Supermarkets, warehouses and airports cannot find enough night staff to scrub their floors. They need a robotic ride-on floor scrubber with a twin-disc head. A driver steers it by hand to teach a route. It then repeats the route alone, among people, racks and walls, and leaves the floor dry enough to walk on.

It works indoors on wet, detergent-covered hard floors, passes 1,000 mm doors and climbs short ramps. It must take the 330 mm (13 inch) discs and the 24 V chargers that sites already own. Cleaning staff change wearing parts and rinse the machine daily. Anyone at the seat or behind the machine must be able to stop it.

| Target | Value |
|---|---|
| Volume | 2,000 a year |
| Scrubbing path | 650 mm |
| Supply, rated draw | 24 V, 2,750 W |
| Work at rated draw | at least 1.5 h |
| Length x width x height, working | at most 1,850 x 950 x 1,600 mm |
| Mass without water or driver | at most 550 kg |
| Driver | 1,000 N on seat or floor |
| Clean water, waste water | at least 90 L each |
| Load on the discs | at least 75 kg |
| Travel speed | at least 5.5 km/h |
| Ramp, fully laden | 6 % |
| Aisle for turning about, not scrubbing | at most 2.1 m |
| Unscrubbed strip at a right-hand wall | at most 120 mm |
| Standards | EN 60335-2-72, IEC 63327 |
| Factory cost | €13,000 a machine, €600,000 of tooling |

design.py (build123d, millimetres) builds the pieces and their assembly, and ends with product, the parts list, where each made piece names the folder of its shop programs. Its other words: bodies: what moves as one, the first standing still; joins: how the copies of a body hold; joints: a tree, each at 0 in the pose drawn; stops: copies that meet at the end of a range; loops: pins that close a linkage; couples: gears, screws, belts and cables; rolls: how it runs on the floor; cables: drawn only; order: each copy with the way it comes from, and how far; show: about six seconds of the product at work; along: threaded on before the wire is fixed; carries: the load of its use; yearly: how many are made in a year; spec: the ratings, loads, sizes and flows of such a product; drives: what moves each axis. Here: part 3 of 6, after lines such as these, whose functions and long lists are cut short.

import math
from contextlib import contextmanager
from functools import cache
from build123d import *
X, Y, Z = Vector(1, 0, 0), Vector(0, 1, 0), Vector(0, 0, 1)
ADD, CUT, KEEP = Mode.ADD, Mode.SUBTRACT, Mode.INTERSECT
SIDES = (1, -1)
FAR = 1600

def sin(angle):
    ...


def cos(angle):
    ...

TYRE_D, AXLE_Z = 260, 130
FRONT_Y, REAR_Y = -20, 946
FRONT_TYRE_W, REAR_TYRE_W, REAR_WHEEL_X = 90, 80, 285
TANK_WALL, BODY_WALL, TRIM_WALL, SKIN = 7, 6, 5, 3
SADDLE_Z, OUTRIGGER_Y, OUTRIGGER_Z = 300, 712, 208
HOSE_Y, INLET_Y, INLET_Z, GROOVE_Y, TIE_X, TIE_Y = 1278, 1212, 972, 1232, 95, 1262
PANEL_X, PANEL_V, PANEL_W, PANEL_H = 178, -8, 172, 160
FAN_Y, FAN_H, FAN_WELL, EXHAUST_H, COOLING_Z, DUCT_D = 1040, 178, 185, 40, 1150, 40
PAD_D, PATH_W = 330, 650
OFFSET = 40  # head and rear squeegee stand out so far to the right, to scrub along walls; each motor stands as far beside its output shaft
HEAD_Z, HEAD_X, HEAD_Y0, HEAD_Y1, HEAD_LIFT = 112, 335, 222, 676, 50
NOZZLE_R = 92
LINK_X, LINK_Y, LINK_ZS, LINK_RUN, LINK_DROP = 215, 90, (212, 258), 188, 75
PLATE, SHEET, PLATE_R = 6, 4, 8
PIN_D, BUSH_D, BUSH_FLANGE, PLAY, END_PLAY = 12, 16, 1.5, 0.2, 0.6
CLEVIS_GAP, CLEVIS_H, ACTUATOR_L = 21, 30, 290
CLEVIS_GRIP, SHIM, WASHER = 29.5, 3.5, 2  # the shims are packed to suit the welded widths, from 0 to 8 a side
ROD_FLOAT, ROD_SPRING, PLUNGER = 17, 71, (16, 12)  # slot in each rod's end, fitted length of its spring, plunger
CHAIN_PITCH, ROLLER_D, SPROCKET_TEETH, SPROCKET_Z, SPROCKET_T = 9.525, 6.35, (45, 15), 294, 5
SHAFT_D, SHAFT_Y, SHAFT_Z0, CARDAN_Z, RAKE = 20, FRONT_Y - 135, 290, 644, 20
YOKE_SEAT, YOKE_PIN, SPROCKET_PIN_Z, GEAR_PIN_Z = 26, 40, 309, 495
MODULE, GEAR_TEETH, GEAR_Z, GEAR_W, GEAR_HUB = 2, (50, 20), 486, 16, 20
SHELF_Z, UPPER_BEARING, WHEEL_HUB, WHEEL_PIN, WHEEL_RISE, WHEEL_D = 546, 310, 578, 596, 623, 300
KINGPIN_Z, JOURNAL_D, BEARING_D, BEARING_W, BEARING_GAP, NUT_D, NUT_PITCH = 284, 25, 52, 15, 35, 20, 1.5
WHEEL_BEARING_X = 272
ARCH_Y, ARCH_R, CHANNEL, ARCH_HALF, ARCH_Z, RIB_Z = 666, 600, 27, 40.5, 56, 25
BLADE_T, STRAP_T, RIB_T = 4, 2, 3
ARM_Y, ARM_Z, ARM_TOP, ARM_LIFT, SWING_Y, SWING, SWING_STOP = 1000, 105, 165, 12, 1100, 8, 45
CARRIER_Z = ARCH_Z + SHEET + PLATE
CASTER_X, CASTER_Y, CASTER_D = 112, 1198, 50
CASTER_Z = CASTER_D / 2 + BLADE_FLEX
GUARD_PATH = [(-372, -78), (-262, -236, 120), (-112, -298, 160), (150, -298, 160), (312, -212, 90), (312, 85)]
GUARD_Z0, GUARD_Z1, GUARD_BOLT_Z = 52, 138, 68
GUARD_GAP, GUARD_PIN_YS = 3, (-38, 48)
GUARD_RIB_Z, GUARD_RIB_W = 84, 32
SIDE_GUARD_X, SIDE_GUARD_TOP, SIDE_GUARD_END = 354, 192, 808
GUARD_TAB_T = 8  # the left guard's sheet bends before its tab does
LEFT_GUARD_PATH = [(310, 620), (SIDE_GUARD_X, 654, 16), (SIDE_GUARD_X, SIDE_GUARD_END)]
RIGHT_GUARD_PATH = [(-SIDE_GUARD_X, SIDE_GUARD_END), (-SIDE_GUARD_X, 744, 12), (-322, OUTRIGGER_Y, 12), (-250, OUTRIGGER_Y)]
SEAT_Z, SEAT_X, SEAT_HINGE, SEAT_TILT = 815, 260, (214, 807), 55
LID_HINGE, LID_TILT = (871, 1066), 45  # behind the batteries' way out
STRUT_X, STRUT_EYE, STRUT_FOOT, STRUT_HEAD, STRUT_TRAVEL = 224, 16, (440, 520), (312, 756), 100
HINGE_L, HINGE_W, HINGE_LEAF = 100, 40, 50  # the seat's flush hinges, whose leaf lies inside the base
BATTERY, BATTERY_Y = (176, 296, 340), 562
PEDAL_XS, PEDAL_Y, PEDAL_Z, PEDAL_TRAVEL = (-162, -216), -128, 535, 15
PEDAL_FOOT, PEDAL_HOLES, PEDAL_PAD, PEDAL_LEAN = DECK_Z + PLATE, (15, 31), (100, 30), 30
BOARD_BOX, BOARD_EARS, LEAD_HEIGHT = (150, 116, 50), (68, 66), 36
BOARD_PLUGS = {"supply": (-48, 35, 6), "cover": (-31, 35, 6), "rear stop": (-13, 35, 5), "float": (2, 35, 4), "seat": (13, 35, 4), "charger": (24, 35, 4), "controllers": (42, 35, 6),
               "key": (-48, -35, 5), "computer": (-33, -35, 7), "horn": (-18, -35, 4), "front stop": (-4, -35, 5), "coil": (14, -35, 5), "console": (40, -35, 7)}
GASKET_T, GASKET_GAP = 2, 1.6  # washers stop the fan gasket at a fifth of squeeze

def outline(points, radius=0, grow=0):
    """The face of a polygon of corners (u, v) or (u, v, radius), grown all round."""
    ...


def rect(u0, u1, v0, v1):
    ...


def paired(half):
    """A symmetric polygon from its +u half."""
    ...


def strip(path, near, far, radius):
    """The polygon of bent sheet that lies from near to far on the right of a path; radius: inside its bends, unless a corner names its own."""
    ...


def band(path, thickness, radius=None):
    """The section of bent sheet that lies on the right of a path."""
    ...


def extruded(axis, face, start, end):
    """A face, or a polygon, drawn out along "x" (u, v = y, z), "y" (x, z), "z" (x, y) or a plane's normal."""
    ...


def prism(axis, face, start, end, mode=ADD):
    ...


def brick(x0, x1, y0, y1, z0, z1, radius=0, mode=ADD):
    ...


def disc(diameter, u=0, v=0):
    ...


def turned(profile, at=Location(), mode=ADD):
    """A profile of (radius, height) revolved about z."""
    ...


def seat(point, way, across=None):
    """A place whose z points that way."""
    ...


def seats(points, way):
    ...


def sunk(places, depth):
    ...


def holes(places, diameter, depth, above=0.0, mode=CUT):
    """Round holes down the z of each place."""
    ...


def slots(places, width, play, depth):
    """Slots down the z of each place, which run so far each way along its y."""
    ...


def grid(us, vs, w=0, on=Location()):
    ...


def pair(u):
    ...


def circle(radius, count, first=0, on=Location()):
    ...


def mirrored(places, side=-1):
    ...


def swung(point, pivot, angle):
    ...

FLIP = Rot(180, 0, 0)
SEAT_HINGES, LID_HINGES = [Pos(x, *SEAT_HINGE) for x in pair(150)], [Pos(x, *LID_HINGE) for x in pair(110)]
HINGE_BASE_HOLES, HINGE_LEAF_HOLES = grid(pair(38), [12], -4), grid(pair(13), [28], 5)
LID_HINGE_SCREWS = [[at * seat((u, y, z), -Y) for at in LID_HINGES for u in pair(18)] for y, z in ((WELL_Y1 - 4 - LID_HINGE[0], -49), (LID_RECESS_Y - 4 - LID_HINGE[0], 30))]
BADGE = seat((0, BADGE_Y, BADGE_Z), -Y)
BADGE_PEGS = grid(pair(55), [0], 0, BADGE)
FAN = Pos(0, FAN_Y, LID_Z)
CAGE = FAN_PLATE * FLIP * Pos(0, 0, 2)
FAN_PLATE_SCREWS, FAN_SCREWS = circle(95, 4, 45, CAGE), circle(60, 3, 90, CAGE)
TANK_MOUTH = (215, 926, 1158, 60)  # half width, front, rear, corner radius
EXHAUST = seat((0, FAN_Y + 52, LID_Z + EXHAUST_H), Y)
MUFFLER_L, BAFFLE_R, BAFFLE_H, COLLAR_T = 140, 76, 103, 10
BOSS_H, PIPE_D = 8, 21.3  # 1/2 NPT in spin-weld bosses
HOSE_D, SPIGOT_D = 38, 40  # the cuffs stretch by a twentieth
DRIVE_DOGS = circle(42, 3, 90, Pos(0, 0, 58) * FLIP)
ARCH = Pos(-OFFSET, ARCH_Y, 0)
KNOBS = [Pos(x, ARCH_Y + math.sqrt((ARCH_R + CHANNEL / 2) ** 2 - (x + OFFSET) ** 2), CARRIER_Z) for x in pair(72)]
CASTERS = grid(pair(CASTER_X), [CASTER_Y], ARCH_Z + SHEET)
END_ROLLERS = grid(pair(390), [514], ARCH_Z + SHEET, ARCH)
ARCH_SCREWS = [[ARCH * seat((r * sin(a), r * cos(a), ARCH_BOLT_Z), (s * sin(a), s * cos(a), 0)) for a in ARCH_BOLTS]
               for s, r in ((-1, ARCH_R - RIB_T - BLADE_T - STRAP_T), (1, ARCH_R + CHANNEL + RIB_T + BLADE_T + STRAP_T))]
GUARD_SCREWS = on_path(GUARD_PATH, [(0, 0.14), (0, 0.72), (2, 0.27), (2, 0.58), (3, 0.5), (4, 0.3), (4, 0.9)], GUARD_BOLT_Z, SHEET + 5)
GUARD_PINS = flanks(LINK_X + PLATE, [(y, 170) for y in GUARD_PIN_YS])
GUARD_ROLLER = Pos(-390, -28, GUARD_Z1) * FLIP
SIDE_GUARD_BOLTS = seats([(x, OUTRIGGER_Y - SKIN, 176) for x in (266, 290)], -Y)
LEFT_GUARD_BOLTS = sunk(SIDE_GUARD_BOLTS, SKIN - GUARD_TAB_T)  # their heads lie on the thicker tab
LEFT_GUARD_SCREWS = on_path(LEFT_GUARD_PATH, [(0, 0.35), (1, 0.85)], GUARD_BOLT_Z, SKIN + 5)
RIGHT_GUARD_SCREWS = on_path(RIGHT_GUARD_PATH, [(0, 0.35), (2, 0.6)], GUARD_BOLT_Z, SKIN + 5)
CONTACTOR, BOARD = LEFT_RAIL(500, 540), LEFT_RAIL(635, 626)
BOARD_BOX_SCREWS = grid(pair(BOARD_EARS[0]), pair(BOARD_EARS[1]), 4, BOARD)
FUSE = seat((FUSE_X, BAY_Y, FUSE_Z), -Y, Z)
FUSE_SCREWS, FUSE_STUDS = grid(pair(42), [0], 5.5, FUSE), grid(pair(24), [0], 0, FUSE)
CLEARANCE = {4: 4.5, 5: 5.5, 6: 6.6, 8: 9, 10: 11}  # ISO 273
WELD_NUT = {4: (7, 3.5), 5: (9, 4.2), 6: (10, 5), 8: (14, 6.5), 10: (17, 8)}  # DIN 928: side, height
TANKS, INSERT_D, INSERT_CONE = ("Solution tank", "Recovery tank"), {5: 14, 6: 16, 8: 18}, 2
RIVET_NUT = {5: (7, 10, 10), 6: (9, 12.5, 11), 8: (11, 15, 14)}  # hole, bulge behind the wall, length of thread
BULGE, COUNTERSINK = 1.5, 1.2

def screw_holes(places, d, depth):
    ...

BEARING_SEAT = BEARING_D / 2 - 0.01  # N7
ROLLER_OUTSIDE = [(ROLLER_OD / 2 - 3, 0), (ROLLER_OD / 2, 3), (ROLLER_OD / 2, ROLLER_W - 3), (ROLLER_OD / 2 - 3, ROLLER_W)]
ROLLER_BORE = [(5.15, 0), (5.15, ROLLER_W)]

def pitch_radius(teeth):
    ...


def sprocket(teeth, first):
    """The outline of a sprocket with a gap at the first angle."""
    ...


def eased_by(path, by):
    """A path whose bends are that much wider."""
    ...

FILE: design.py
def make_squeegee_carrier():
    with BuildPart() as p:
        prism("z", outline(paired([(26, SWING_Y - 62, 14), (40, 1140, 40), (136, 1174, 16), (136, 1226, 16), (96, 1296, 14), (30, 1296, 6), (30, 1250, 20)])), CARRIER_Z - PLATE, CARRIER_Z)
        # Slots open to the rear: a snagged squeegee slips out together with its knobs
        slots([at * Pos(0, 30) for at in KNOBS], 9, 30, PLATE)
        holes(sunk(CASTERS, -PLATE) + [Pos(0, SWING_Y, CARRIER_Z)], 10.2, PLATE)
        holes([Pos(0, SWING_Y - SWING_STOP, CARRIER_Z)], 8.2, PLATE)
    return p.part


def sector(inner, outer, start, end):
    """Part of a ring between two angles."""
    spot = lambda r, a: Vector(r * cos(a), r * sin(a))
    arcs = [Edge.make_three_point_arc(spot(r, start), spot(r, (start + end) / 2), spot(r, end)) for r in (inner, outer)]
    return Face(Wire([*arcs, *[Edge.make_line(spot(inner, a), spot(outer, a)) for a in (start, end)]]))


def arch_strip(inner, thickness, foot, hole):
    prism("z", sector(inner, inner + thickness, 90 - ARCH_HALF, 90 + ARCH_HALF), foot, ARCH_Z)
    holes([ARCH.inverse() * at for at in ARCH_SCREWS[1]], hole, 60)


def make_squeegee_top():
    with BuildPart() as p:
        prism("z", sector(ARCH_R - 11, ARCH_R + CHANNEL + 10, 89.6 - ARCH_HALF, 90.4 + ARCH_HALF), ARCH_Z, ARCH_Z + SHEET)
        own = ARCH.inverse()
        holes([own * at for at in END_ROLLERS], 40, SHEET, mode=ADD)
        holes([own * at for at in END_ROLLERS + sunk(KNOBS, PLATE)], 8.2, SHEET)
        brick(OFFSET - 16, OFFSET + 16, HOSE_Y - ARCH_Y - 12.5, HOSE_Y - ARCH_Y + 12.5, ARCH_Z, ARCH_Z + SHEET, 12, CUT)
    return p.part


def make_front_rib():
    with BuildPart() as p:
        arch_strip(ARCH_R - RIB_T, RIB_T, RIB_Z, CLEARANCE[5])
    return p.part


def make_rear_rib():
    with BuildPart() as p:
        arch_strip(ARCH_R + CHANNEL, RIB_T, RIB_Z, CLEARANCE[5])
    return p.part


def make_front_blade():
    with BuildPart() as p:
        arch_strip(ARCH_R - RIB_T - BLADE_T, BLADE_T, 0, 6)
        # Notches that let the water in
        add([Rot(0, 0, a) * extruded("y", rect(-3, 3, -1, 14), ARCH_R - 20, ARCH_R) for a in range(-35, 36, 10)], mode=CUT)
    return p.part


def make_rear_blade():
    with BuildPart() as p:
        arch_strip(ARCH_R + CHANNEL + RIB_T, BLADE_T, 0, 6)
    return p.part


def make_front_strap():
    with BuildPart() as p:
        arch_strip(ARCH_R - RIB_T - BLADE_T - STRAP_T, STRAP_T, RIB_Z, 5.5)
    return p.part


def make_rear_strap():
    with BuildPart() as p:
        arch_strip(ARCH_R + CHANNEL + RIB_T + BLADE_T, STRAP_T, RIB_Z, 5.5)
    return p.part


def make_channel_end():
    with BuildPart() as p:
        brick(-CHANNEL / 2 - RIB_T, CHANNEL / 2 + RIB_T, RIB_Z - 12, ARCH_Z, 0, RIB_T, 1)
    return p.part


def make_suction_port():
    with BuildPart() as p:
        turned(rect(SPIGOT_D / 2 - 2, SPIGOT_D / 2, 0, 45))  # takes the cuff of a 38 mm hose
    return p.part


def make_wall_roller():
    with BuildPart() as p:
        turned(ROLLER_OUTSIDE + ROLLER_BORE[::-1])
    return p.part


# ================================================================ perimeter guards


def make_front_guard():
    with BuildPart() as p:
        prism("z", band(GUARD_PATH, SHEET), GUARD_Z0, GUARD_Z1)
        prism("y", outline(rect(-50, 50, 92, 200), 8), -FAR, -250, CUT)
        screw_holes(sunk(GUARD_SCREWS, 5), 6, SHEET)
    return p.part


def make_guard_rib():
    """Welded inside the front guard, under the lidar's notch."""
    with BuildPart() as p:
        prism("z", outline(strip(eased_by(GUARD_PATH, -GUARD_RIB_W), -GUARD_RIB_W, 0, 0)), GUARD_RIB_Z, GUARD_RIB_Z + SHEET)
    return p.part


def guard_arm(side, plan):
    """Welded to the guard's top edge; it rides on two pins, whose springs centre the guard on the saddle."""
    x = (LINK_X + PLATE + GUARD_GAP) * side
    path = [(FAR * side, GUARD_Z1), (x, GUARD_Z1), (x, 190)]
    prism("y", band(path[::side], PLATE, PLATE_R), -200, 200)
    prism("z", outline([(x * side, y, r) for x, y, r in [(200, -52, 0), *plan, (200, 62, 0)]]), 0, FAR, KEEP)
    holes(sunk([at for at in GUARD_PINS if at.position.X * side > 0], -PLATE - GUARD_GAP), 10.5, PLATE)


def make_left_guard_arm():
    with BuildPart() as p:
        guard_arm(1, [(322, -52, 5), (322, 62, 5)])
    return p.part


def make_right_guard_arm():
    with BuildPart() as p:
        guard_arm(-1, [(262, -52, 15), (326, -150, 8), (384, -82, 20), (412, -28, 20), (392, 4, 20), (262, 62, 20)])
        holes([GUARD_ROLLER], 8.2, PLATE)
    return p.part


def side_guard(path, screws):
    prism("z", band(path, SKIN), GUARD_Z0, SIDE_GUARD_TOP)
    prism("x", outline(rect(762, 796, 110, 178), 4), -FAR, FAR, CUT)
    screw_holes(sunk(screws, 5), 6, SKIN)


def make_left_side_guard():
    with BuildPart() as p:
        side_guard(LEFT_GUARD_PATH, LEFT_GUARD_SCREWS)
    return p.part


def make_guard_tab():
    """Carries the left guard on the outrigger."""
    with BuildPart() as p:
        prism("y", outline([(250, 160, 4), (300, 160, 10), (SIDE_GUARD_X, GUARD_Z0 + 4), (SIDE_GUARD_X, SIDE_GUARD_TOP - 4), (250, SIDE_GUARD_TOP - 4, 4)]), OUTRIGGER_Y - GUARD_TAB_T, OUTRIGGER_Y)
        screw_holes(LEFT_GUARD_BOLTS, 8, GUARD_TAB_T)
    return p.part


def make_right_side_guard():
    with BuildPart() as p:
        side_guard(RIGHT_GUARD_PATH, RIGHT_GUARD_SCREWS)
        screw_holes(mirrored(SIDE_GUARD_BOLTS), 8, SKIN)
    return p.part


# ================================================================ standard parts

PITCH = {3: 0.5, 4: 0.7, 5: 0.8, 6: 1, 8: 1.25, 10: 1.5, 12: 1, 20: NUT_PITCH, PIPE_D: 1.814, 22: 1, 48: 2, 62: 4}
SHOULDER_SCREW = {10: (8, 13, 7), 12: (10, 16.4, 9)}  # thread, its length, height of the head


def hexagon(across):
    return outline([(across / 2 / cos(30) * cos(a), across / 2 / cos(30) * sin(a)) for a in range(0, 360, 60)])


def shank(d, length):
    return [(0, -length), (d / 2 - 0.5, -length), (d / 2, 0.5 - length), (d / 2, 0)]


@cache
def make_bolt(d, length):
    """ISO 4017"""
    across, high = {8: (13, 5.3), 10: (16, 6.4)}[d]
    with BuildPart() as p:
        prism("z", hexagon(across), 0, high)
        turned([(0, 0), (across, 0), (across, high - across * 0.3), (across / 2, high), (0, high)], mode=KEEP)
        turned([*shank(d, length), (0, 0)])
    return p.part


@cache
def make_screw(d, length):
    """ISO 7380"""
    head, high, key = {3: (5.7, 1.65, 2), 4: (7.6, 2.2, 2.5), 5: (9.5, 2.75, 3), 6: (10.5, 3.3, 4), 8: (14, 4.4, 5)}[d]
    with BuildPart() as p:
        turned([*shank(d, length), (head / 2, 0), (head / 2, high * 0.2), (head * 0.36, high, head * 0.3), (0, high)])
        prism("z", hexagon(key), high * 0.4, high, CUT)
    return p.part


@cache
def make_cap_screw(d, length):
    """ISO 4762"""
    head, key = {5: (8.5, 4), 8: (13, 6)}[d]
    with BuildPart() as p:
        turned([*shank(d, length), (head / 2, 0), (head / 2, d - 0.5), (head / 2 - 0.5, d), (0, d)])
        prism("z", hexagon(key), d * 0.45, d, CUT)
    return p.part


@cache
def make_shoulder_screw(d, length):
    """ISO 7379, from the end of its shoulder."""
    thread, tail, high = SHOULDER_SCREW[d]
    with BuildPart() as p:
        turned([*shank(thread, tail), (d / 2 - 0.02, 0), (d / 2 - 0.02, length), (d / 2 + 3, length), (d / 2 + 3, length + high - 0.5), (d / 2 + 2.5, length + high), (0, length + high)])
        prism("z", hexagon(d / 2), length + 3, length + high, CUT)
    return p.part


def make_thumb_screw():
    """DIN 464"""
    with BuildPart() as p:
        turned([*shank(5, 16), (5, 0), (5, 7.5), (10, 7.5, 0.6), (10, 11.5, 0.6), (0, 11.5)])
    return p.part


def make_truss_screw():
    with BuildPart() as p:
        turned([*shank(6, 16), (8.5, 0), (8.5, 0.8), (4, 3.8, 8), (0, 3.8)])
        prism("z", hexagon(4), 1.3, 4, CUT)
    return p.part


def make_flange_nut():
    """DIN 6923"""
    with BuildPart() as p:
        prism("z", hexagon(15), 0, 10)
        turned([(0, 0), (10.9, 0), (10.9, 1.5), (7.5, 3), (0, 3)])
        holes([Pos(0, 0, 10)], 10, 10)
    return p.part


def make_breaker_nut():
    with BuildPart() as p:
        prism("z", hexagon(15), 0, 3)
        holes([Pos(0, 0, 3)], 12, 3)
    return p.part


def make_set_screw():
    with BuildPart() as p:
        turned([*shank(6, 6), (0, 0)])
        prism("z", hexagon(3), -2.3, 0, CUT)
    return p.part


@cache
def make_nut(d):
    across, high = {8: (13, 6.8), 10: (16, 8.4), 20: (30, 10)}[d]
    with BuildPart() as p:
        prism("z", hexagon(across), 0, high)
        turned([(d / 2, 0), (across / 2, 0), (across * 0.6, across / 13), (across * 0.6, high - across / 13), (across / 2, high), (d / 2, high)], mode=KEEP)
        if d < NUT_D:
            turned([(d / 2, high), (across * 0.47, high), (across * 0.4, high + 0.3 * d), (d / 2, high + 0.3 * d)])
    return p.part


@cache
def make_weld_nut(d):
    side, high = WELD_NUT[d]
    with BuildPart() as p:
        brick(-side / 2, side / 2, -side / 2, side / 2, 0, high, 0.8)
        holes([Pos(0, 0, high)], d, high)
    return p.part


@cache
def make_ring(bore, outside, high):
    with BuildPart() as p:
        turned(rect(bore / 2, outside / 2, 0, high))
    return p.part


def make_inner_ring():
    with BuildPart() as p:
        turned(rect(JOURNAL_D / 2, 16.8, 0, BEARING_W))
        chamfer(p.edges().filter_by(GeomType.CIRCLE).group_by(SortBy.RADIUS)[0], 0.4)
    return p.part


def make_outer_ring():
    with BuildPart() as p:
        turned(rect(17, BEARING_D / 2, 0, BEARING_W))
        chamfer(p.edges().filter_by(GeomType.CIRCLE).group_by(SortBy.RADIUS)[-1], 0.3)
    return p.part


@cache
def make_pin(d, length):
    with BuildPart() as p:
        turned([(0, 0), (d / 2 - 0.5, 0), (d / 2, 0.6), (d / 2, length - 0.6), (d / 2 - 0.5, length), (0, length)])
    return p.part


@cache
def make_rivet_nut(d, grip):
    """As set, with its closed end inside the moulding; the knurl is left off."""
    hole, bulge, thread = RIVET_NUT[d]
    r, neck = hole / 2, -grip - BULGE
    floor = neck - thread
    with BuildPart() as p:
        turned([(0, floor - 1), (r - 0.5, floor - 1), (r, floor - 0.5), (r, neck), (bulge / 2, neck + 0.4), (bulge / 2, -grip - 0.4), (r, -grip), (r, -COUNTERSINK), (r + COUNTERSINK, 0),
                (r - 0.6, 0), (r - 0.6, neck), (d / 2, neck), (d / 2, floor), (0, floor)])
    return p.part


def insert_depth(d, grip):
    return grip + BULGE + RIVET_NUT[d][2]


@cache
def make_weld_insert(d, grip):
    """A polyethylene plug round a blind brass nut; it fuses with the wall and leaves it closed."""
    r, floor = INSERT_D[d] / 2, -insert_depth(d, grip)
    with BuildPart() as p:
        turned([(0, floor - 3), (r - 1, floor - 3), (r, floor - 2), (r, -INSERT_CONE), (r + INSERT_CONE, 0), (d / 2, 0), (d / 2, floor), (0, floor)])
    return p.part


@cache
def make_clevis_pin(grip):
    r = PIN_D / 2 - 0.03
    with BuildPart() as p:
        turned([(0, -grip - 4), (r - 0.8, -grip - 4), (r, -grip - 3.2), (r, -grip - 1.15), (4.5, -grip - 1.15), (4.5, -grip), (r, -grip), (r, 0), (9, 0), (9, 3), (8, 4), (0, 4)])
    return p.part


def make_e_clip():
    with BuildPart() as p:
        turned(rect(4.5, 9.25, 0, 1.1))
        prism("z", [(0, -3.85), (5, -3.85), (10, -6), (10, 6), (5, 3.85), (0, 3.85)], 0, 1.1, CUT)
    return p.part


def make_bush():
    with BuildPart() as p:
        turned([(6.03, -PLATE), (BUSH_D / 2 - 0.5, -PLATE), (BUSH_D / 2 + 0.02, 0.5 - PLATE), (BUSH_D / 2 + 0.02, 0), (11, 0), (11, BUSH_FLANGE), (6.03, BUSH_FLANGE)])
    return p.part


@cache
def make_post(length, tail):
    """Hexagon standoff M5, male and female."""
    with BuildPart() as p:
        prism("z", hexagon(8), 0, length)
        turned([*shank(5, tail), (0, 0)])
        holes([Pos(0, 0, length)], 5, 12)
    return p.part


@cache
def make_stud(collar, neck):
    """Headed stud M5 that a hook or an eye is hung on."""
    top = collar + neck
    with BuildPart() as p:
        turned([*shank(5, 13), *[(6, 0), (6, collar)] * bool(collar), (4, collar), (4, top), (6.5, top), (6.5, top + 3, 1), (0, top + 3)])
        prism("z", hexagon(3), top, top + 3, CUT)
    return p.part


@cache
def make_grommet(hole, panel):
    r = hole / 2
    with BuildPart() as p:
        turned([(r - 2, 2), (r + 3, 2, 1), (r + 3, 0), (r, 0), (r, -panel), (r + 0.7, -panel), (r - 0.5, -panel - 2.5), (r - 2, -panel - 2.5)])
    return p.part


def make_key():
    with BuildPart() as p:
        brick(-3, 3, -3, 3, 0, 30)
    return p.part

def make_magnet():
    with BuildPart() as p:
        prism("z", hexagon(10), 0, 4)
        turned([*shank(6, 9), (0, 0)])
    return p.part


def make_bumper():
    with BuildPart() as p:
        turned([(0, -12), (8.4, -12), (10, 0), (0, 0)])
    return p.part


def make_edge_clip():
    """Grips the edge of a plate, which runs along +z, and carries a loop for cables on its -x side."""
    with BuildPart() as p:
        prism("y", outline(rect(-PLATE / 2 - 2, PLATE / 2 + 2, -2, 14), 1), -5, 5)
        prism("y", outline(rect(-53, -PLATE / 2, 8, 54), 6), -5, 5)
        prism("y", outline(rect(-51, -PLATE / 2 - 2, 10, 52), 4), -5, 5, CUT)
        prism("y", rect(-PLATE / 2, PLATE / 2, 0, 20), -5, 5, CUT)
    return p.part


def make_guard_spring():
    """Nine coils with ground ends, fitted 11 shorter than it is free."""
    fitted = 58 - GUARD_GAP - PLATE
    with BuildPart() as p:
        with BuildLine() as coil:
            Helix(fitted / 9, fitted, 8.25)
        with BuildSketch(Plane(coil.line @ 0, z_dir=coil.line % 0)):
            Circle(1.25)
        sweep(is_frenet=True)
        brick(-12, 12, -12, 12, 0, fitted, mode=KEEP)
    return p.part


def make_rod_spring():
    """Die spring with ground ends, 76 free and fitted 5 shorter; 26 N/mm."""
    with BuildPart() as p:
        with BuildLine() as coil:
            Helix(ROD_SPRING / 17, ROD_SPRING, 6.2)
        with BuildSketch(Plane.XZ):
            with Locations((6.2, 0)):
                Rectangle(3.1, 2.5)
        sweep(path=coil.line, is_frenet=True)
        brick(-12, 12, -12, 12, 0, ROD_SPRING, mode=KEEP)
    return p.part


# ================================================================ bought units


def make_wheel_drive():
    """Motor, gear, brake and encoder in one axle, hung from a top plate; about the wheel's centre."""
    top = KINGPIN_Z - PLATE - AXLE_Z
    with BuildPart() as p:
        turned([(0, -150), (42, -150, 4), (46, -118), (62, -118, 5), (62, -50), (68, -50), (68, -46), (65, -46), (65, 46), (80, 46), (80, 80, 8), (56, 84), (56, 128, 8), (0, 128)], Rot(0, 90, 0))
        prism("x", outline([(-62, 0), (62, 0), (48, top), (-48, top)]), 50, 62)
        prism("z", outline(rect(-56, 62, -48, 48), 10), top - 10, top)
        brick(86, 122, -20, 20, 50, 74, 4)  # terminal box
        holes(circle(45, 4, 45, Pos(0, 0, top)), 8, 10)
    return p.part


def make_drive_wheel():
    r, w = TYRE_D / 2, FRONT_TYRE_W / 2
    with BuildPart() as p:
        turned([(65.1, -w), (74, -w), (78, 8 - w), (98, 8 - w), (102, -w), (r, -w, 12), (r, w, 12), (102, w), (98, w - 8), (78, w - 8), (74, w), (65.1, w)])
    return p.part


def make_rear_wheel():
    """Dished rim with its hub for two 6205 bearings; z runs outward from the inner bearing."""
    side, inner, outer = REAR_WHEEL_X - WHEEL_BEARING_X, BEARING_W, BEARING_W + BEARING_GAP
    with BuildPart() as p:
        turned([(BEARING_SEAT, 0), (36, 0, 2), (38, 40, 6), (98, 44, 6), (102, side), (108, side), (108, side + REAR_TYRE_W), (102, side + REAR_TYRE_W), (97, 62, 8), (44, 58, 6), (40, 84, 2), (29, 84), (29, 77), (29.7, 77), (29.7, 71), (29, 71), (29, outer + inner + 1),
                (BEARING_SEAT, outer + inner + 1), (BEARING_SEAT, outer), (23, outer), (23, inner), (BEARING_SEAT, inner)])
    return p.part


def make_rear_tyre():
    side = REAR_WHEEL_X - WHEEL_BEARING_X
    with BuildPart() as p:
        turned([(108, side), (TYRE_D / 2, side + 2, 9), (TYRE_D / 2, side + REAR_TYRE_W - 2, 9), (108, side + REAR_TYRE_W)])
    return p.part


def make_hub_cap():
    with BuildPart() as p:
        turned([(27.5, -12), (28.5, -12), (29.4, -8), (28.9, -7.1), (28.9, 0), (34, 0), (32, 9, 4), (0, 11), (0, 8), (27.5, 6)])
    return p.part


def make_flange_housing():
    with BuildPart() as p:
        prism("z", outline([(0, -76, 12), (34, 0, 30), (0, 76, 12), (-34, 0, 30)]), 0, 11)
        turned([(0, 0), (29, 0), (29, 22, 3), (26, 25), (0, 25)])
        turned([(0, 0), (16.1, 0), (16.1, 8), (20.1, 8), (20.1, 20), (16.1, 20), (16.1, 25), (0, 25)], mode=CUT)
        holes(grid([0], pair(45), 11), 11, 11)
    return p.part


def make_flange_ring():
    with BuildPart() as p:
        turned([(10.01, 3), (16, 3), (16, 8.1), (20, 8.1), (20, 19.9), (16, 19.9), (16, 35), (10.01, 35)])
        holes([seat((16, 0, 30), X)], 6, 8, 1)
    return p.part


def make_cardan_yoke():
    with BuildPart() as p:
        turned([(10.01, -50), (18, -50), (18, -20), (0, -20), (0, -YOKE_SEAT), (10.01, -YOKE_SEAT)])
        for s in SIDES:
            prism("x", outline([(-8, -22), (8, -22), (8, 8, 7.9), (-8, 8, 7.9)]), *sorted((10 * s, 16 * s)))
        prism("x", disc(8.06), -20, 20, CUT)
        prism("y", disc(6, 0, -YOKE_PIN), -20, 20, CUT)
        prism("x", disc(6, 0, -YOKE_PIN), -20, 20, CUT)
    return p.part


def make_cardan_cross():
    with BuildPart() as p:
        brick(-7, 7, -7, 7, -6, 6)
        for axis in "xy":
            prism(axis, disc(11), -9.9, 9.9)
            prism(axis, disc(8), -16, 16)
    return p.part


def make_shaft_sprocket():
    with BuildPart() as p:
        prism("z", sprocket(SPROCKET_TEETH[1], 270), 0, SPROCKET_T)
        prism("z", disc(34), SPROCKET_T, 24)
        prism("z", disc(SHAFT_D + 0.02), 0, 24, CUT)
        prism("y", disc(6, 0, SPROCKET_PIN_Z - SPROCKET_Z), -20, 20, CUT)
    return p.part


def make_chain():
    """Side plates and rollers round both sprockets, about the kingpin; the links are not parted."""
    (big, small), gap = [pitch_radius(n) for n in SPROCKET_TEETH], FRONT_Y - SHAFT_Y
    lean = math.degrees(math.asin((big - small) / gap))
    spot = lambda r, a, y=0: Vector(r * cos(a), y + r * sin(a))

    def loop(by):
        ends = [spot(big + by, -lean), spot(big + by, 180 + lean), spot(small + by, 180 + lean, -gap), spot(small + by, -lean, -gap)]
        return Face(Wire([Edge.make_three_point_arc(ends[0], spot(big + by, 90), ends[1]), Edge.make_line(ends[1], ends[2]),
                          Edge.make_three_point_arc(ends[2], spot(small + by, 270, -gap), ends[3]), Edge.make_line(ends[3], ends[0])]))

    rollers = [spot(big, 90 + 360 * k / SPROCKET_TEETH[0]) for k in range(-13, 14)] + [spot(small, 270 + 360 * k / SPROCKET_TEETH[1], -gap) for k in range(-2, 3)]
    start, end = spot(big, -lean), spot(small, -lean, -gap)
    rollers += [Vector((q := start + (end - start) * k / 13).X * s, q.Y) for k in range(3, 12) for s in SIDES]
    with BuildPart() as p:
        for z in (-1.7, SPROCKET_T + 0.4):
            prism("z", loop(4.1), z, z + 1.3)
            prism("z", loop(-4.1), z, z + 1.3, CUT)
        holes([Pos(q.X, q.Y, SPROCKET_T + 1) for q in rollers], ROLLER_D, SPROCKET_T + 2, mode=ADD)
    return p.part


def make_steering_motor():
    with BuildPart() as p:
        turned([(6.05, -3), (13.9, -3), (13.9, 0), (31, 0), (31, 72), (29, 74), (32, 76), (32, 185, 4), (22, 187), (22, 210, 3), (0, 210), (0, 20), (6.05, 20)])
        holes(circle(25, 4, 45, FLIP), 5, 12)
    return p.part


def make_steering_motor_shaft():
    with BuildPart() as p:
        prism("z", disc(12), GEAR_Z - SHELF_Z, 19.9)
        prism("y", disc(4, 0, GEAR_PIN_Z - SHELF_Z), -10, 10, CUT)
    return p.part


def make_angle_sensor():
    with BuildPart() as p:
        brick(-19, 19, -11, 11, 0, 5, 6)
        turned([(0, 5), (8, 5), (8, 12, 2), (0, 12)])
        holes(grid(pair(13), [0], 5), 4.5, 5)
    return p.part


def make_steering_wheel():
    rim, rise = WHEEL_D / 2 - 14, WHEEL_RISE - WHEEL_HUB
    with BuildPart() as p:
        with Locations((0, 0, rise)):
            Torus(rim, 14)
        turned([(0, 0), (24, 0), (27, 26), (40, 32, 3), (40, 44, 3), (26, 54, 20), (0, 56)])
        for a in (90, 210, 330):
            add(Rot(0, 0, a) * Solid.make_loft([Wire(Edge.make_ellipse(w, h, Plane((r, 0, z), Y, X))) for r, z, w, h in ((16, 24, 20, 11), (70, 30, 14, 8), (rim, rise, 12, 8))]))
        holes([FLIP], SHAFT_D + 0.04, 36)
        prism("y", disc(6, 0, WHEEL_PIN - WHEEL_HUB), -45, 45, CUT)
    return p.part


def make_steering_boot():
    folds = [q for z in (2, 12, 22) for q in ((31 - z / 5, z + 3), (24 - z / 8, z + 8))]
    with BuildPart() as p:
        turned([(17, -12), (19.6, -12), (21.5, -8), (20.1, -8), (20.1, 1), (28, 1), *folds, (21, 36), (11, 36), (11, 33), (17, 33)])
    return p.part


ROD_START, ROD_SEAT = 130, ACTUATOR_L - PIN_D / 2 - PLUNGER[1] - ROD_SPRING


def make_actuator(retraction):
    """Screw actuator with limit switches, from its rear eye along z; its motor lies on +y."""
    with BuildPart() as p:
        prism("x", outline([(-12, -12, 11.9), (12, -12, 11.9), (12, 34), (-12, 34)]), -10, 10)
        prism("z", outline(rect(-24, 24, -22, 70), 20), 32, 70)
        prism("z", disc(36), 70, 215)
        prism("z", disc(46, 0, 45), 70, 170)
        prism("z", disc(20.1), ROD_START + retraction - 0.2, 215, CUT)
        prism("x", disc(PIN_D + 0.06), -10, 10, CUT)
    return p.part


def make_actuator_rod():
    """It lifts by the end of its slot, and presses down through the spring in its bore."""
    with BuildPart() as p:
        prism("z", disc(20), ROD_START, ACTUATOR_L + 14)
        prism("z", disc(PLUNGER[0] + 0.4), ROD_SEAT, ACTUATOR_L + 14, CUT)
        slots([seat((10, 0, ACTUATOR_L - ROD_FLOAT / 2), X)], PIN_D + 0.06, ROD_FLOAT / 2, 20)
    return p.part


def make_brush_motor():
    """Spur gear case about the output shaft, with the motor beside it."""
    with BuildPart() as p:
        turned([(0, -SHEET), (25, -SHEET), (25, 0), (80, 0), (80, 14, 2), (0, 14)])
        prism("z", outline(rect(-72, 72 + OFFSET, -72, 72), 70), 8, 58)
        turned([(0, 58), (62, 58), (62, 150), (64, 150), (64, 175, 8), (0, 175)], Pos(OFFSET, 0))
        brick(OFFSET - 16, OFFSET + 16, 55, 78, 96, 126, 4)  # terminal box
        holes([Pos(0, 0, 30)], 28.2, 30 + SHEET)
        holes(circle(68, 4, 45, FLIP), 8, 14)
    return p.part


def make_brush_motor_shaft():
    with BuildPart() as p:
        turned([(0, 52.5), (9.5, 52.5), (9.99, 53), (9.99, 102), (14, 102), (14, HEAD_Z + 29.9), (0, HEAD_Z + 29.9)])
        brick(6.5, 11, -3, 3, 64, 94, mode=CUT)
        holes([Pos(0, 0, 52.5) * FLIP], 8, 22)
    return p.part


def make_brush():
    """13 inch disc brush: block, ring of bristles, and four fingers that latch on the hub with four times its weight and let go to a hand's pull."""
    with BuildPart() as p:
        turned([(25.2, 58), (156, 58, 4), (159, 34), (157, 32), (PAD_D / 2, 0), (76, 0), (80, 32), (38, 32), (38, 16), (25.2, 16), (25.2, 20), (34, 20), (34, 53), (25.2, 53)])
        for a in range(30, 360, 90):
            add(Rot(0, 0, a) * Solid.revolve(Plane.XZ * outline([(25.3, 19), (29.3, 19), (29.3, 49.5), (25.6, 49.5), (24.4, 47), (24.4, 44.6), (25.3, 43.85)]), 30, Axis.Z))
        holes([Pos(at.position) for at in DRIVE_DOGS], 13.6, 10)
        # Gutter under the nozzle, and its holes down to the floor
        turned(rect(NOZZLE_R - 10, NOZZLE_R + 10, 50, 58), mode=CUT)
        holes(circle(NOZZLE_R + 4, 6, 0, Pos(0, 0, 50)), 11, 50)
    return p.part


def make_valve():
    with BuildPart() as p:
        brick(-34, 34, -12, 12, 0, 4, 4)
        brick(-15, 15, -15, 15, 4, 26, 3)
        turned([(0, 26), (14, 26), (14, 42, 2), (0, 42)])
        prism("y", disc(10, 0, 16), -36, 36)  # 3/8 inch barbs
        prism("y", disc(7.5, 0, 16), -36, 36, CUT)
        holes(grid(pair(26), [0], 4), 5.5, 4)
    return p.part


@cache
def make_nozzle(barbs):
    """Bulkhead fitting with 3/8 inch barbs, the first along +y."""
    ways = [seat((0, 30, 16), Y), seat((-30, 0, 16), -X)][:barbs]
    with BuildPart() as p:
        brick(-7, 7, -7, 7, 0, 23, 2)
        turned([*shank(10, 18), (0, 0)])
        holes(ways, 10, 25, mode=ADD)
        holes(ways, 7.5, 31)
        holes([Pos(0, 0, 16)], 5, 34)
    return p.part


def make_side_latch():
    """Hand knob that holds a side squeegee on its pins."""
    with BuildPart() as p:
        turned([*shank(8, 20), (12, 0), (11, 8), (0, 8)])
        prism("z", outline([(r * cos(36 * k), r * sin(36 * k), 6) for k, r in enumerate((40, 21) * 5)]), 8, 21)
    return p.part


def make_caster_fork():
    drop = ARCH_Z + SHEET - WASHER - CASTER_Z
    with BuildPart() as p:
        prism("x", outline([(-16, 0), (16, 0), (8, -drop - 8, 7), (-8, -drop - 8, 7)]), -15, 15)
        brick(-11.3, 11.3, -30, 30, -60, -4, mode=CUT)
        prism("x", disc(8, 0, -drop), -15, 15)
        prism("z", disc(10), 0, 21)
    return p.part


def make_caster_wheel():
    with BuildPart() as p:
        turned([(4.05, -11), (CASTER_D / 2, -11, 5), (CASTER_D / 2, 11, 5), (4.05, 11)])
    return p.part


def make_star_knob():
    with BuildPart() as p:
        turned([*shank(8, 20), (10, 0), (9, 20), (0, 20)])
        prism("z", outline([(r * cos(45 * k), r * sin(45 * k), 4) for k, r in enumerate((32, 13) * 4)]), 20, 32)
    return p.part


def strip_brush(path, out, screws):
    """Beaded holder and flared bristles along a guard."""
    section = lambda near, far: outline(strip(eased_by(path, near), near, far, 0))
    prism("z", section(out, out + 5), GUARD_Z0 - 4, GUARD_Z0 + 34)
    prism("z", section(out + 0.5, out + 8), GUARD_Z0 - 10, GUARD_Z0)
    prism("z", section(out + 1, out + 7.5), GUARD_Z0 + 28, GUARD_Z0 + 32)
    add(Solid.make_loft([(Pos(0, 0, z) * section(near, far)).outer_wire() for z, near, far in ((GUARD_Z0 - 10, out + 1, out + 7), (5, out + 10, out + 24))], True))
    holes(screws, 6.6, 5)


def make_front_bristles():
    with BuildPart() as p:
        strip_brush(GUARD_PATH, SHEET, GUARD_SCREWS)
    return p.part


def make_left_bristles():
    with BuildPart() as p:
        strip_brush(LEFT_GUARD_PATH, SKIN, LEFT_GUARD_SCREWS)
    return p.part


def make_right_bristles():
    with BuildPart() as p:
        strip_brush(RIGHT_GUARD_PATH, SKIN, RIGHT_GUARD_SCREWS)
    return p.part


TERMINALS = [Vector(-52, -116, BATTERY[2] + 22), Vector(52, 116, BATTERY[2] + 22)]  # plus, minus


def make_battery():
    w, l, h = BATTERY
    with BuildPart() as p:
        brick(-w / 2 + 2, w / 2 - 2, -l / 2 + 2, l / 2 - 2, 0, h - 30, 8)
        brick(-w / 2, w / 2, -l / 2, l / 2, h - 30, h, 8)
        brick(-40, 40, -l / 2, l / 2, 0, 6, mode=CUT)
        holes(grid([0], (-90, 0, 90), h + 16), 36, 16, mode=ADD)  # cell caps
        holes([Pos(t) for t in TERMINALS], 16, 22, mode=ADD)
    return p.part


def based(wide, high, screws):
    """The mounting base of an electrical unit."""
    brick(-wide / 2, wide / 2, -high / 2, high / 2, 0, 5.5, 5)
    holes(screws, 5.5, 5.5)


def make_controller():
    with BuildPart() as p:
        based(170, 152, grid(pair(75), pair(68), 5.5))
        brick(-82, 82, -58, 58, 5.5, 32, 8)
        holes(grid((-60, -30, 0, 30), [40], 42), 12, 10, mode=ADD)  # power studs
        brick(46, 76, 26, 54, 32, 42, 2)  # signal socket
    return p.part


def make_contactor():
    with BuildPart() as p:
        based(100, 44, grid(pair(42), [0], 5.5))
        brick(-28, 28, -26, 26, 5.5, 46, 4)
        holes(seats([(x, 40, 26) for x in pair(15)], Y), 8, 14, mode=ADD)
    return p.part


def make_fuse():
    """Holder whose two insulated studs pass through the panel."""
    with BuildPart() as p:
        based(100, 32, grid(pair(42), [0], 5.5))
        brick(-34, 34, -14, 14, 5.5, 26, 3)
        for diameter, depth in ((14, 8), (8, 22)):
            holes([FUSE.inverse() * at for at in FUSE_STUDS], diameter, depth, mode=ADD)
    return p.part


def make_breaker():
    with BuildPart() as p:
        brick(-10, 10, -14, 14, -30, 0, 2)
        turned([(0, 0), (6, 0), (6, 11), (3.5, 11), (3.5, 18, 1), (0, 18)])
        holes(grid([0], pair(7), -30), 5, 7, mode=ADD)  # terminals
    return p.part


def make_board_box():
    """Its rim seals on the rail, and each lead passes a membrane in its wall."""
    w, h, high = BOARD_BOX
    with BuildPart() as p:
        brick(-w / 2, w / 2, -h / 2, h / 2, 0, high, 5)
        brick(-w / 2, w / 2, -BOARD_EARS[1] - 7, BOARD_EARS[1] + 7, 0, 4, 5)
        brick(SKIN - w / 2, w / 2 - SKIN, SKIN - h / 2, h / 2 - SKIN, 0, high - SKIN, 2, CUT)
        holes([BOARD.inverse() * at for at in BOARD_BOX_SCREWS], 5.5, 4)
        for u, v, d in BOARD_PLUGS.values():
            holes([seat((u, math.copysign(h / 2, v), LEAD_HEIGHT), Y * v)], d + 0.5, SKIN)
    return p.part


def make_horn():
    with BuildPart() as p:
        turned([*shank(8, 14), (16, 0), (18, 12), (35, 16), (35, 24, 2), (24, 26), (22, 31, 1), (0, 32)])
    return p.part


def make_computer():
    with BuildPart() as p:
        based(212, 170, grid(pair(98), pair(70), 5.5))
        brick(-88, 88, -82, 82, 5.5, 36, 6)
        add([extruded("z", rect(u - 2, u + 2, -76, 76), 36, 44) for u in range(-72, 73, 18)])
    return p.part


def make_charger_socket():
    with BuildPart() as p:
        brick(-26, 26, -20, 20, 0, 6, 7)
        brick(-18, 18, -18, 3, 6, 20, 3)
        add([extruded("z", rect(u - 6, u + 6, -14, -1), 9, 20) for u in pair(8)], mode=CUT)
        holes(grid(pair(18), [12], 6), 5.5, 6)
    return p.part


def make_lidar():
    with BuildPart() as p:
        brick(-30, 30, -30, 30, 0, 46, 9)
        turned([(0, 46), (27, 46), (27, 50), (22, 50), (25.5, 80), (26, 80), (26, 86), (0, 86)])
        holes(grid(pair(20), [18], 0, FLIP), 5, 10)
        holes(grid(pair(12), [0], 86), 3, 6)
    return p.part


def make_depth_camera():
    with BuildPart() as p:
        brick(-36, 36, -25, 25, 0, 30, 8)
        turned([(7, 30), (11, 30), (10, 33), (7, 33)])
        add([extruded("z", outline(rect(u - 4, u + 4, v - 4, v + 4), 1), 28, 30) for u in pair(19) for v in pair(11)], mode=CUT)  # emitters
        holes(grid(pair(29), [0], 30), 9.5, 4)
        holes(grid(pair(29), [0], 30), 5.5, 30)
    return p.part


def make_camera():
    with BuildPart() as p:
        brick(-31, 31, -7, 7, 0, 4, 6)
        turned([(0, 0), (16, 0), (16, 36, 1), (12, 36), (10, 32), (7, 32), (4, 34.5, 6), (0, 34.5)])
        holes(grid(pair(24), [0], 4), 5.5, 4)
    return p.part


def make_touchscreen():
    with BuildPart() as p:
        brick(-PANEL_W / 2, PANEL_W / 2, -PANEL_H / 2, PANEL_H / 2, 0, 2, 8)
        brick(-68, 68, -66, 66, 2, 7, 6)
        brick(-58, 58, -54, 54, -28, 0, 8)
        brick(-58, 58, -56, 56, 5, 7, 2, CUT)
        holes(grid(pair(76), pair(70), 2), 5.5, 2)
    return p.part


def make_screen_glass():
    with BuildPart() as p:
        brick(-57, 57, -55, 55, 5, 6.5, 2)
    return p.part


def operator(head):
    """A 22 mm panel switch with that head."""
    turned([(0, -34), (9, -34), (9, -14), (11, -14), (11, 0), (14.5, 0), *head])


def make_stop_button():
    with BuildPart() as p:
        operator([(14.5, 8), (11, 9), (11, 16), (20, 17), (20, 27, 4), (0, 30)])
    return p.part


def make_push_button():
    with BuildPart() as p:
        operator([(14, 7), (11, 7), (11, 10, 2), (0, 10)])
    return p.part


def make_key_switch():
    with BuildPart() as p:
        operator([(14, 8), (0, 8)])
        prism("x", outline([(-4, 8), (4, 8), (4, 20), (11, 24, 4), (11, 42, 7), (-11, 42, 7), (-11, 24, 4), (-4, 20)]), -1.5, 1.5)
    return p.part


def make_direction_switch():
    with BuildPart() as p:
        operator([(14, 7), (0, 7)])
        brick(-4, 4, -13, 13, 7, 17, 3)
    return p.part


def make_signal_lamp():
    with BuildPart() as p:
        turned([(0, -18), (7, -18), (8.2, -12), (7.8, -10), (7.8, 0), (10.5, 0), (10.5, 2, 1), (8.5, 3), (6, 6.5, 6), (0, 7)])
    return p.part


def make_beacon_base():
    with BuildPart() as p:
        turned([(0, 0), (43, 0), (43, 6), (35, 34), (24, 34), (24, 42), (12, 42), (12, 104), (0, 104)])  # the lens screws on over the LED column
        holes(circle(34, 3, 90, Pos(0, 0, 34)), 11, 29)
        holes(circle(34, 3, 90, Pos(0, 0, 5)), 5.5, 5)
    return p.part


def make_beacon_lens():
    with BuildPart() as p:
        turned([(27, 34), (28, 34), (28, 40), (34, 42), (32, 127, 6), (0, 127), (0, 124), (29, 124, 4), (30, 46), (24, 44), (24, 34)])
        for z in range(54, 118, 9):  # prism rings
            turned([(35, z - 2), (33.3 - (z - 42) / 42.5, z), (35, z + 2)], mode=CUT)
    return p.part


FAN_THREADS = [FAN.inverse() * at for at in sunk(FAN_SCREWS, 2 + GASKET_GAP)]


def make_vacuum_fan():
    """Bypass fan: the working air enters below and leaves by the side port; the motor's own fan draws in at the top and blows out at the slots."""
    port = FAN.inverse() * EXHAUST
    with BuildPart() as p:
        turned([(20, 0), (72, 0, 3), (72, 72, 6), (48, 78), (48, FAN_H, 3), (22, FAN_H), (22, FAN_H - 12), (0, FAN_H - 12), (0, 58), (20, 58)])
        holes([port * Pos(0, 0, 21)], DUCT_D + 10, 21, mode=ADD)
        holes([port * Pos(0, 0, 21)], DUCT_D - 0.06, 21)
        holes([port], DUCT_D - 5, 50)
        add([Rot(0, 0, a) * extruded("x", rect(-5, 5, 86, 110), 42, 50) for a in range(0, 360, 30)], mode=CUT)
        holes(FAN_THREADS, 6, 12)
    return p.part


def make_muffler():
    """A lined tube; the hood over its mouth turns the air downward."""
    r = DUCT_D / 2
    with BuildPart() as p:
        turned([(0, 0), (r - 1, 0), (r, 1), (r, MUFFLER_L + 2), (r + 5, MUFFLER_L + 2), (r + 5, MUFFLER_L + 27, 12), (0, MUFFLER_L + 27)])
        holes([Pos(0, 0, MUFFLER_L + 24)], DUCT_D - 5, MUFFLER_L + 24)
        brick(-17, 17, 0, 40, MUFFLER_L + 4, MUFFLER_L + 24, mode=CUT)
    return p.part


def make_vent_tube():
    r = DUCT_D / 2
    with BuildPart() as p:
        turned([(r - 2, 2), (r + 4, 2, 1), (r + 4, 0), (r, 0), (r, -TRIM_WALL), (r + 0.7, -TRIM_WALL), (r, -TRIM_WALL - 3), (r, -62), (r - 1, -64), (r - 2, -64)])
    return p.part


def make_fan_filter():
    with BuildPart() as p:
        turned([(33.5, 4), (46, 4), (46, 104, 4), (32.5, 104)])
        add([Rot(0, 0, a) * extruded("x", rect(-4, 4, 20, 95), -50, 50) for a in range(15, 180, 30)], mode=CUT)
    return p.part


def make_float_cage():
    with BuildPart() as p:
        turned([(22, 0), (68, 0), (68, 4), (35, 4), (33, 110, 6), (0, 110), (0, 108), (31, 108), (33, 8), (22, 8)])
        add([Rot(0, 0, a) * extruded("x", rect(-4, 4, 20, 95), -40, 40) for a in range(15, 180, 30)], mode=CUT)
        holes([CAGE.inverse() * at for at in sunk(FAN_SCREWS, -4)], 6.6, 4)
    return p.part


def make_lid_gasket():
    """Push-on edge seal round the tank's mouth; its bulb is drawn unsqueezed."""
    half, front, rear, radius = TANK_MOUTH
    edge = lambda grow: outline(rect(-half, half, front, rear), radius, grow)
    with BuildPart() as p:
        prism("z", edge(14), 0, 9)
        prism("z", edge(0), -BODY_WALL, 0)
        prism("z", edge(9), -BODY_WALL - 2, 0.2 - BODY_WALL)
        prism("z", edge(-2.5), -10, 10, CUT)
    return p.part


SPIGOT_L, CAP_OUT = 28, 28


def make_tank_spigot():
    """Straight spin-weld spigot for a 38 mm hose on either side of the wall."""
    r = SPIGOT_D / 2
    with BuildPart() as p:
        turned([(16.5, -SPIGOT_L), (r - 1, -SPIGOT_L), (r - 0.05, 2 - SPIGOT_L), (r - 0.05, 0), (27, 0), (27, 4), (r, 4), (r, SPIGOT_L - 2), (r - 1, SPIGOT_L), (16.5, SPIGOT_L)])
    return p.part


CUFF_L, CUFF_R = 46, 23
ELBOW_IN, ELBOW_R, ELBOW_OUT = 23, 24, 22


def make_hose_cuff():
    """Moulded end of a hose, drawn as it is before it is stretched over its spigot."""
    with BuildPart() as p:
        turned([(SPIGOT_D / 2, 0), (CUFF_R, 0), (CUFF_R, CUFF_L), (HOSE_D / 2, CUFF_L), (HOSE_D / 2, 3)])
    return p.part


def make_hose_elbow():
    """Rubber elbow for a 38 mm hose, which leaves along -y; drawn as it is before it is stretched."""
    with BuildPart() as p:
        turned([(SPIGOT_D / 2, 0), (CUFF_R, 0), (CUFF_R, ELBOW_IN), (HOSE_D / 2, ELBOW_IN), (HOSE_D / 2, 3)])
        with BuildSketch(Plane.XY.offset(ELBOW_IN)):
            Circle(CUFF_R)
            Circle(HOSE_D / 2, mode=CUT)
        revolve(axis=Axis((0, -ELBOW_R, ELBOW_IN), X), revolution_arc=90)
        turned(rect(HOSE_D / 2, CUFF_R, 0, ELBOW_OUT), seat((0, -ELBOW_R, ELBOW_IN + ELBOW_R), -Y))
    return p.part


def make_hose_clamp():
    with BuildPart() as p:
        turned(rect(CUFF_R - 0.3, CUFF_R + 0.6, 0, 9))
        prism("x", outline(rect(CUFF_R + 0.2, CUFF_R + 9, 0, 9), 3), -10, 10)
    return p.part


def make_bucket_plug():
    with BuildPart() as p:
        turned([(0, -12), (34, -12), (36.5, -TANK_WALL - 1), (35.6, -TANK_WALL), (35.6, 0), (41, 0), (41, 3, 1), (8, 3), (10, 11, 2), (0, 11)])
    return p.part


def make_tank_boss():
    with BuildPart() as p:
        turned([(PIPE_D / 2, -10), (14.95, -10), (14.95, 0), (22, 0), (22, 3), (17, BOSS_H), (PIPE_D / 2, BOSS_H)])
    return p.part


def make_drain_cap():
    with BuildPart() as p:
        prism("y", disc(46, 0, CAP_OUT), -20, 20)
        brick(-12, 12, -14, 42, 0, 3, 5)
        brick(-8, 8, -14, 14, 3, 8)
        holes([Pos(0, 32, 3)], 5.5, 3)
    return p.part


def make_filler_neck():
    with BuildPart() as p:
        turned([(24, -7), (27.95, -7), (27.95, 0), (38, 0), (38, 5), (31, 5), (31, 34), (24, 34)])
    return p.part


def make_fill_cap():
    with BuildPart() as p:
        turned([(31, 14), (41, 14), (41, 38, 4), (34, 42), (0, 43), (0, 34), (31, 34)])
        holes(circle(44, 12, 0, Pos(0, 0, 45)), 11, 26)
    return p.part


def make_solution_filter():
    with BuildPart() as p:
        turned([*shank(PIPE_D, 18), (16, 0), (16, 10), (30, 12), (30, 38), (26, 40), (24, 88, 10), (0, 88)])
        prism("y", disc(10, 0, 24), 0, 52)
        prism("z", disc(12), -18, 28, CUT)
        prism("y", disc(7.5, 0, 24), 0, 52, CUT)
    return p.part


def make_level_switch():
    with BuildPart() as p:
        turned([(0, -55), (8, -55, 3), (8, -18), *shank(PIPE_D, 18)[1:], (15, 0), (15, 5), (6, 6), (6, 14), (0, 14)])
    return p.part


def make_rubber_latch():
    """Pulled up by its cross bar, the wide end of its keyhole comes off the keeper."""
    with BuildPart() as p:
        prism("z", outline(paired([(15, -64), (15, -34), (9, -26), (9, 4), (17, 12), (17, 64)]), 4), 0, 14)
        brick(-19, 19, 14, 24, 6, 20, 3)
        slots([Pos(0, 44, 14)], 8.2, 6, 14)
        holes([Pos(0, 38, 14)], 14, 14)
        holes([Pos(0, -50, 14)], 10.5, 9)
        holes([Pos(0, -50, 5)], 5.5, 5)
    return p.part


def make_nameplate():
    with BuildPart() as p:
        with BuildSketch():
            Ellipse(90, 36)
        extrude(amount=9)
        with BuildSketch(Plane.XY.offset(7.5)):
            Ellipse(84, 30)
        extrude(amount=2, mode=CUT)
        for peg in BADGE_PEGS:  # barbed, for a grommet
            at = BADGE.inverse() * peg
            turned(rect(0, 8.5, 0, 2), at, CUT)
            turned([(0, -11), (2.6, -11), (3.8, -8), (3.3, -7.6), (3.3, 2), (0, 2)], at)
    return p.part


def make_pedal_base():
    floor = PEDAL_FOOT - PEDAL_Z
    with BuildPart() as p:
        brick(-26, 26, -38, 38, floor, floor + 4, 4)
        for s in SIDES:
            prism("x", outline([(-24, floor + 2), (24, floor + 2), (13, 14, 11), (-13, 14, 11)]), *sorted((12.2 * s, 22 * s)))
        prism("x", disc(10), -13, 13)
        prism("x", sector(4, 11, 0, 60), -13, -6)  # stop lug
        holes(grid(pair(PEDAL_HOLES[0]), pair(PEDAL_HOLES[1]), floor + 4), 5.5, 4)
    return p.part


def make_pedal(offset):
    """Its arm lies nearly level, so that the foot presses it down with a lever of 70; the pad stands so far beside the arm."""
    pad = Plane((offset, *PEDAL_PAD), X, (0, sin(PEDAL_LEAN), cos(PEDAL_LEAN)))
    _, y, z = pad.from_local_coords((0, 0, -17))
    with BuildPart() as p:
        prism("x", disc(28), -12, 12)
        prism("x", [(0, -13), (y, z - 9), (y, z + 9), (0, 13)], -5, 5)
        prism("x", disc(20, y, z), min(-8, offset - 20), max(8, offset + 20))
        prism(pad, outline(rect(-24, 24, -32, 32), 6), -10, 0)
        add([extruded(pad, rect(-21, 21, v - 2.5, v + 2.5), 0, 2) for v in range(-24, 25, 12)])
        prism("x", disc(10.1), -13, 13, CUT)
        prism("x", sector(4, 11.2, 0, 60 + PEDAL_TRAVEL), -13, -5.8, CUT)
    return p.part


def make_lid_hinge_base():
    with BuildPart() as p:
        prism("x", disc(18), -30, -0.2)
        prism("x", [(-7, 0), (-7, -34), (-1, -38), (-1, 0)], -30, -0.2)
        brick(-30, 30, -5, -1, -71, -31)
        prism("x", disc(8), -1, 33)
        prism("x", disc(14), 30.2, 33)
        prism("x", sector(3, 7, 0, 60), -1, 8)  # stop lug
        holes([LID_HINGES[0].inverse() * at for at in LID_HINGE_SCREWS[0][:2]], 6.6, 4)
    return p.part


def make_lid_hinge_leaf():
    with BuildPart() as p:
        prism("x", disc(18), 0, 30)
        prism("x", [(5, -4), (29, 9), (29, 19), (3, 7)], 0, 30)
        brick(-30, 30, 25, 29, 8, 52)
        prism("x", disc(8.06), -1, 31, CUT)
        prism("x", sector(3, 7.2, -LID_TILT, 60), -1, 8.2, CUT)
        holes([LID_HINGES[0].inverse() * at for at in LID_HINGE_SCREWS[1][:2]], 6.6, 4)
    return p.part


def make_seat_hinge_base():
    """It holds the pin on both sides of the leaf, and is screwed down close behind it."""
    with BuildPart() as p:
        prism("x", disc(9), -HINGE_L / 2, HINGE_L / 2)
        brick(-HINGE_L / 2, HINGE_L / 2, -2, HINGE_W, -7, -4)
        brick(-HINGE_LEAF / 2 - PLAY, HINGE_LEAF / 2 + PLAY, -5, HINGE_W - 6, -7, 5, mode=CUT)
        prism("x", disc(5), -HINGE_L / 2, HINGE_L / 2)
        holes(HINGE_BASE_HOLES, 6.6, 3)
    return p.part


def make_seat_hinge_leaf():
    with BuildPart() as p:
        prism("x", disc(9), -HINGE_LEAF / 2, HINGE_LEAF / 2)
        brick(-HINGE_LEAF / 2, HINGE_LEAF / 2, 0, HINGE_W, 1, 5)
        prism("x", disc(5.1), -HINGE_LEAF / 2, HINGE_LEAF / 2, CUT)
        holes(HINGE_LEAF_HOLES, 12, 7.5, mode=ADD)
        holes(HINGE_LEAF_HOLES, 6, 7.5)
    return p.part


STRUT_L = math.dist(STRUT_FOOT, STRUT_HEAD)
STRUT_STROKE = math.dist(STRUT_FOOT, swung(STRUT_HEAD, SEAT_HINGE, SEAT_TILT)) - STRUT_L


def make_gas_spring():
    with BuildPart() as p:
        turned([(0, 12), (9, 12), (9, 225), (4.05, 225), (4.05, 215), (7, 215), (7, 200 - STRUT_TRAVEL), (0, 200 - STRUT_TRAVEL)])
        prism("x", outline(rect(-9, 9, -9, 14), 8), -4.8, STRUT_EYE - 5.2)
        prism("x", disc(10.1), -30, 30, CUT)
    return p.part
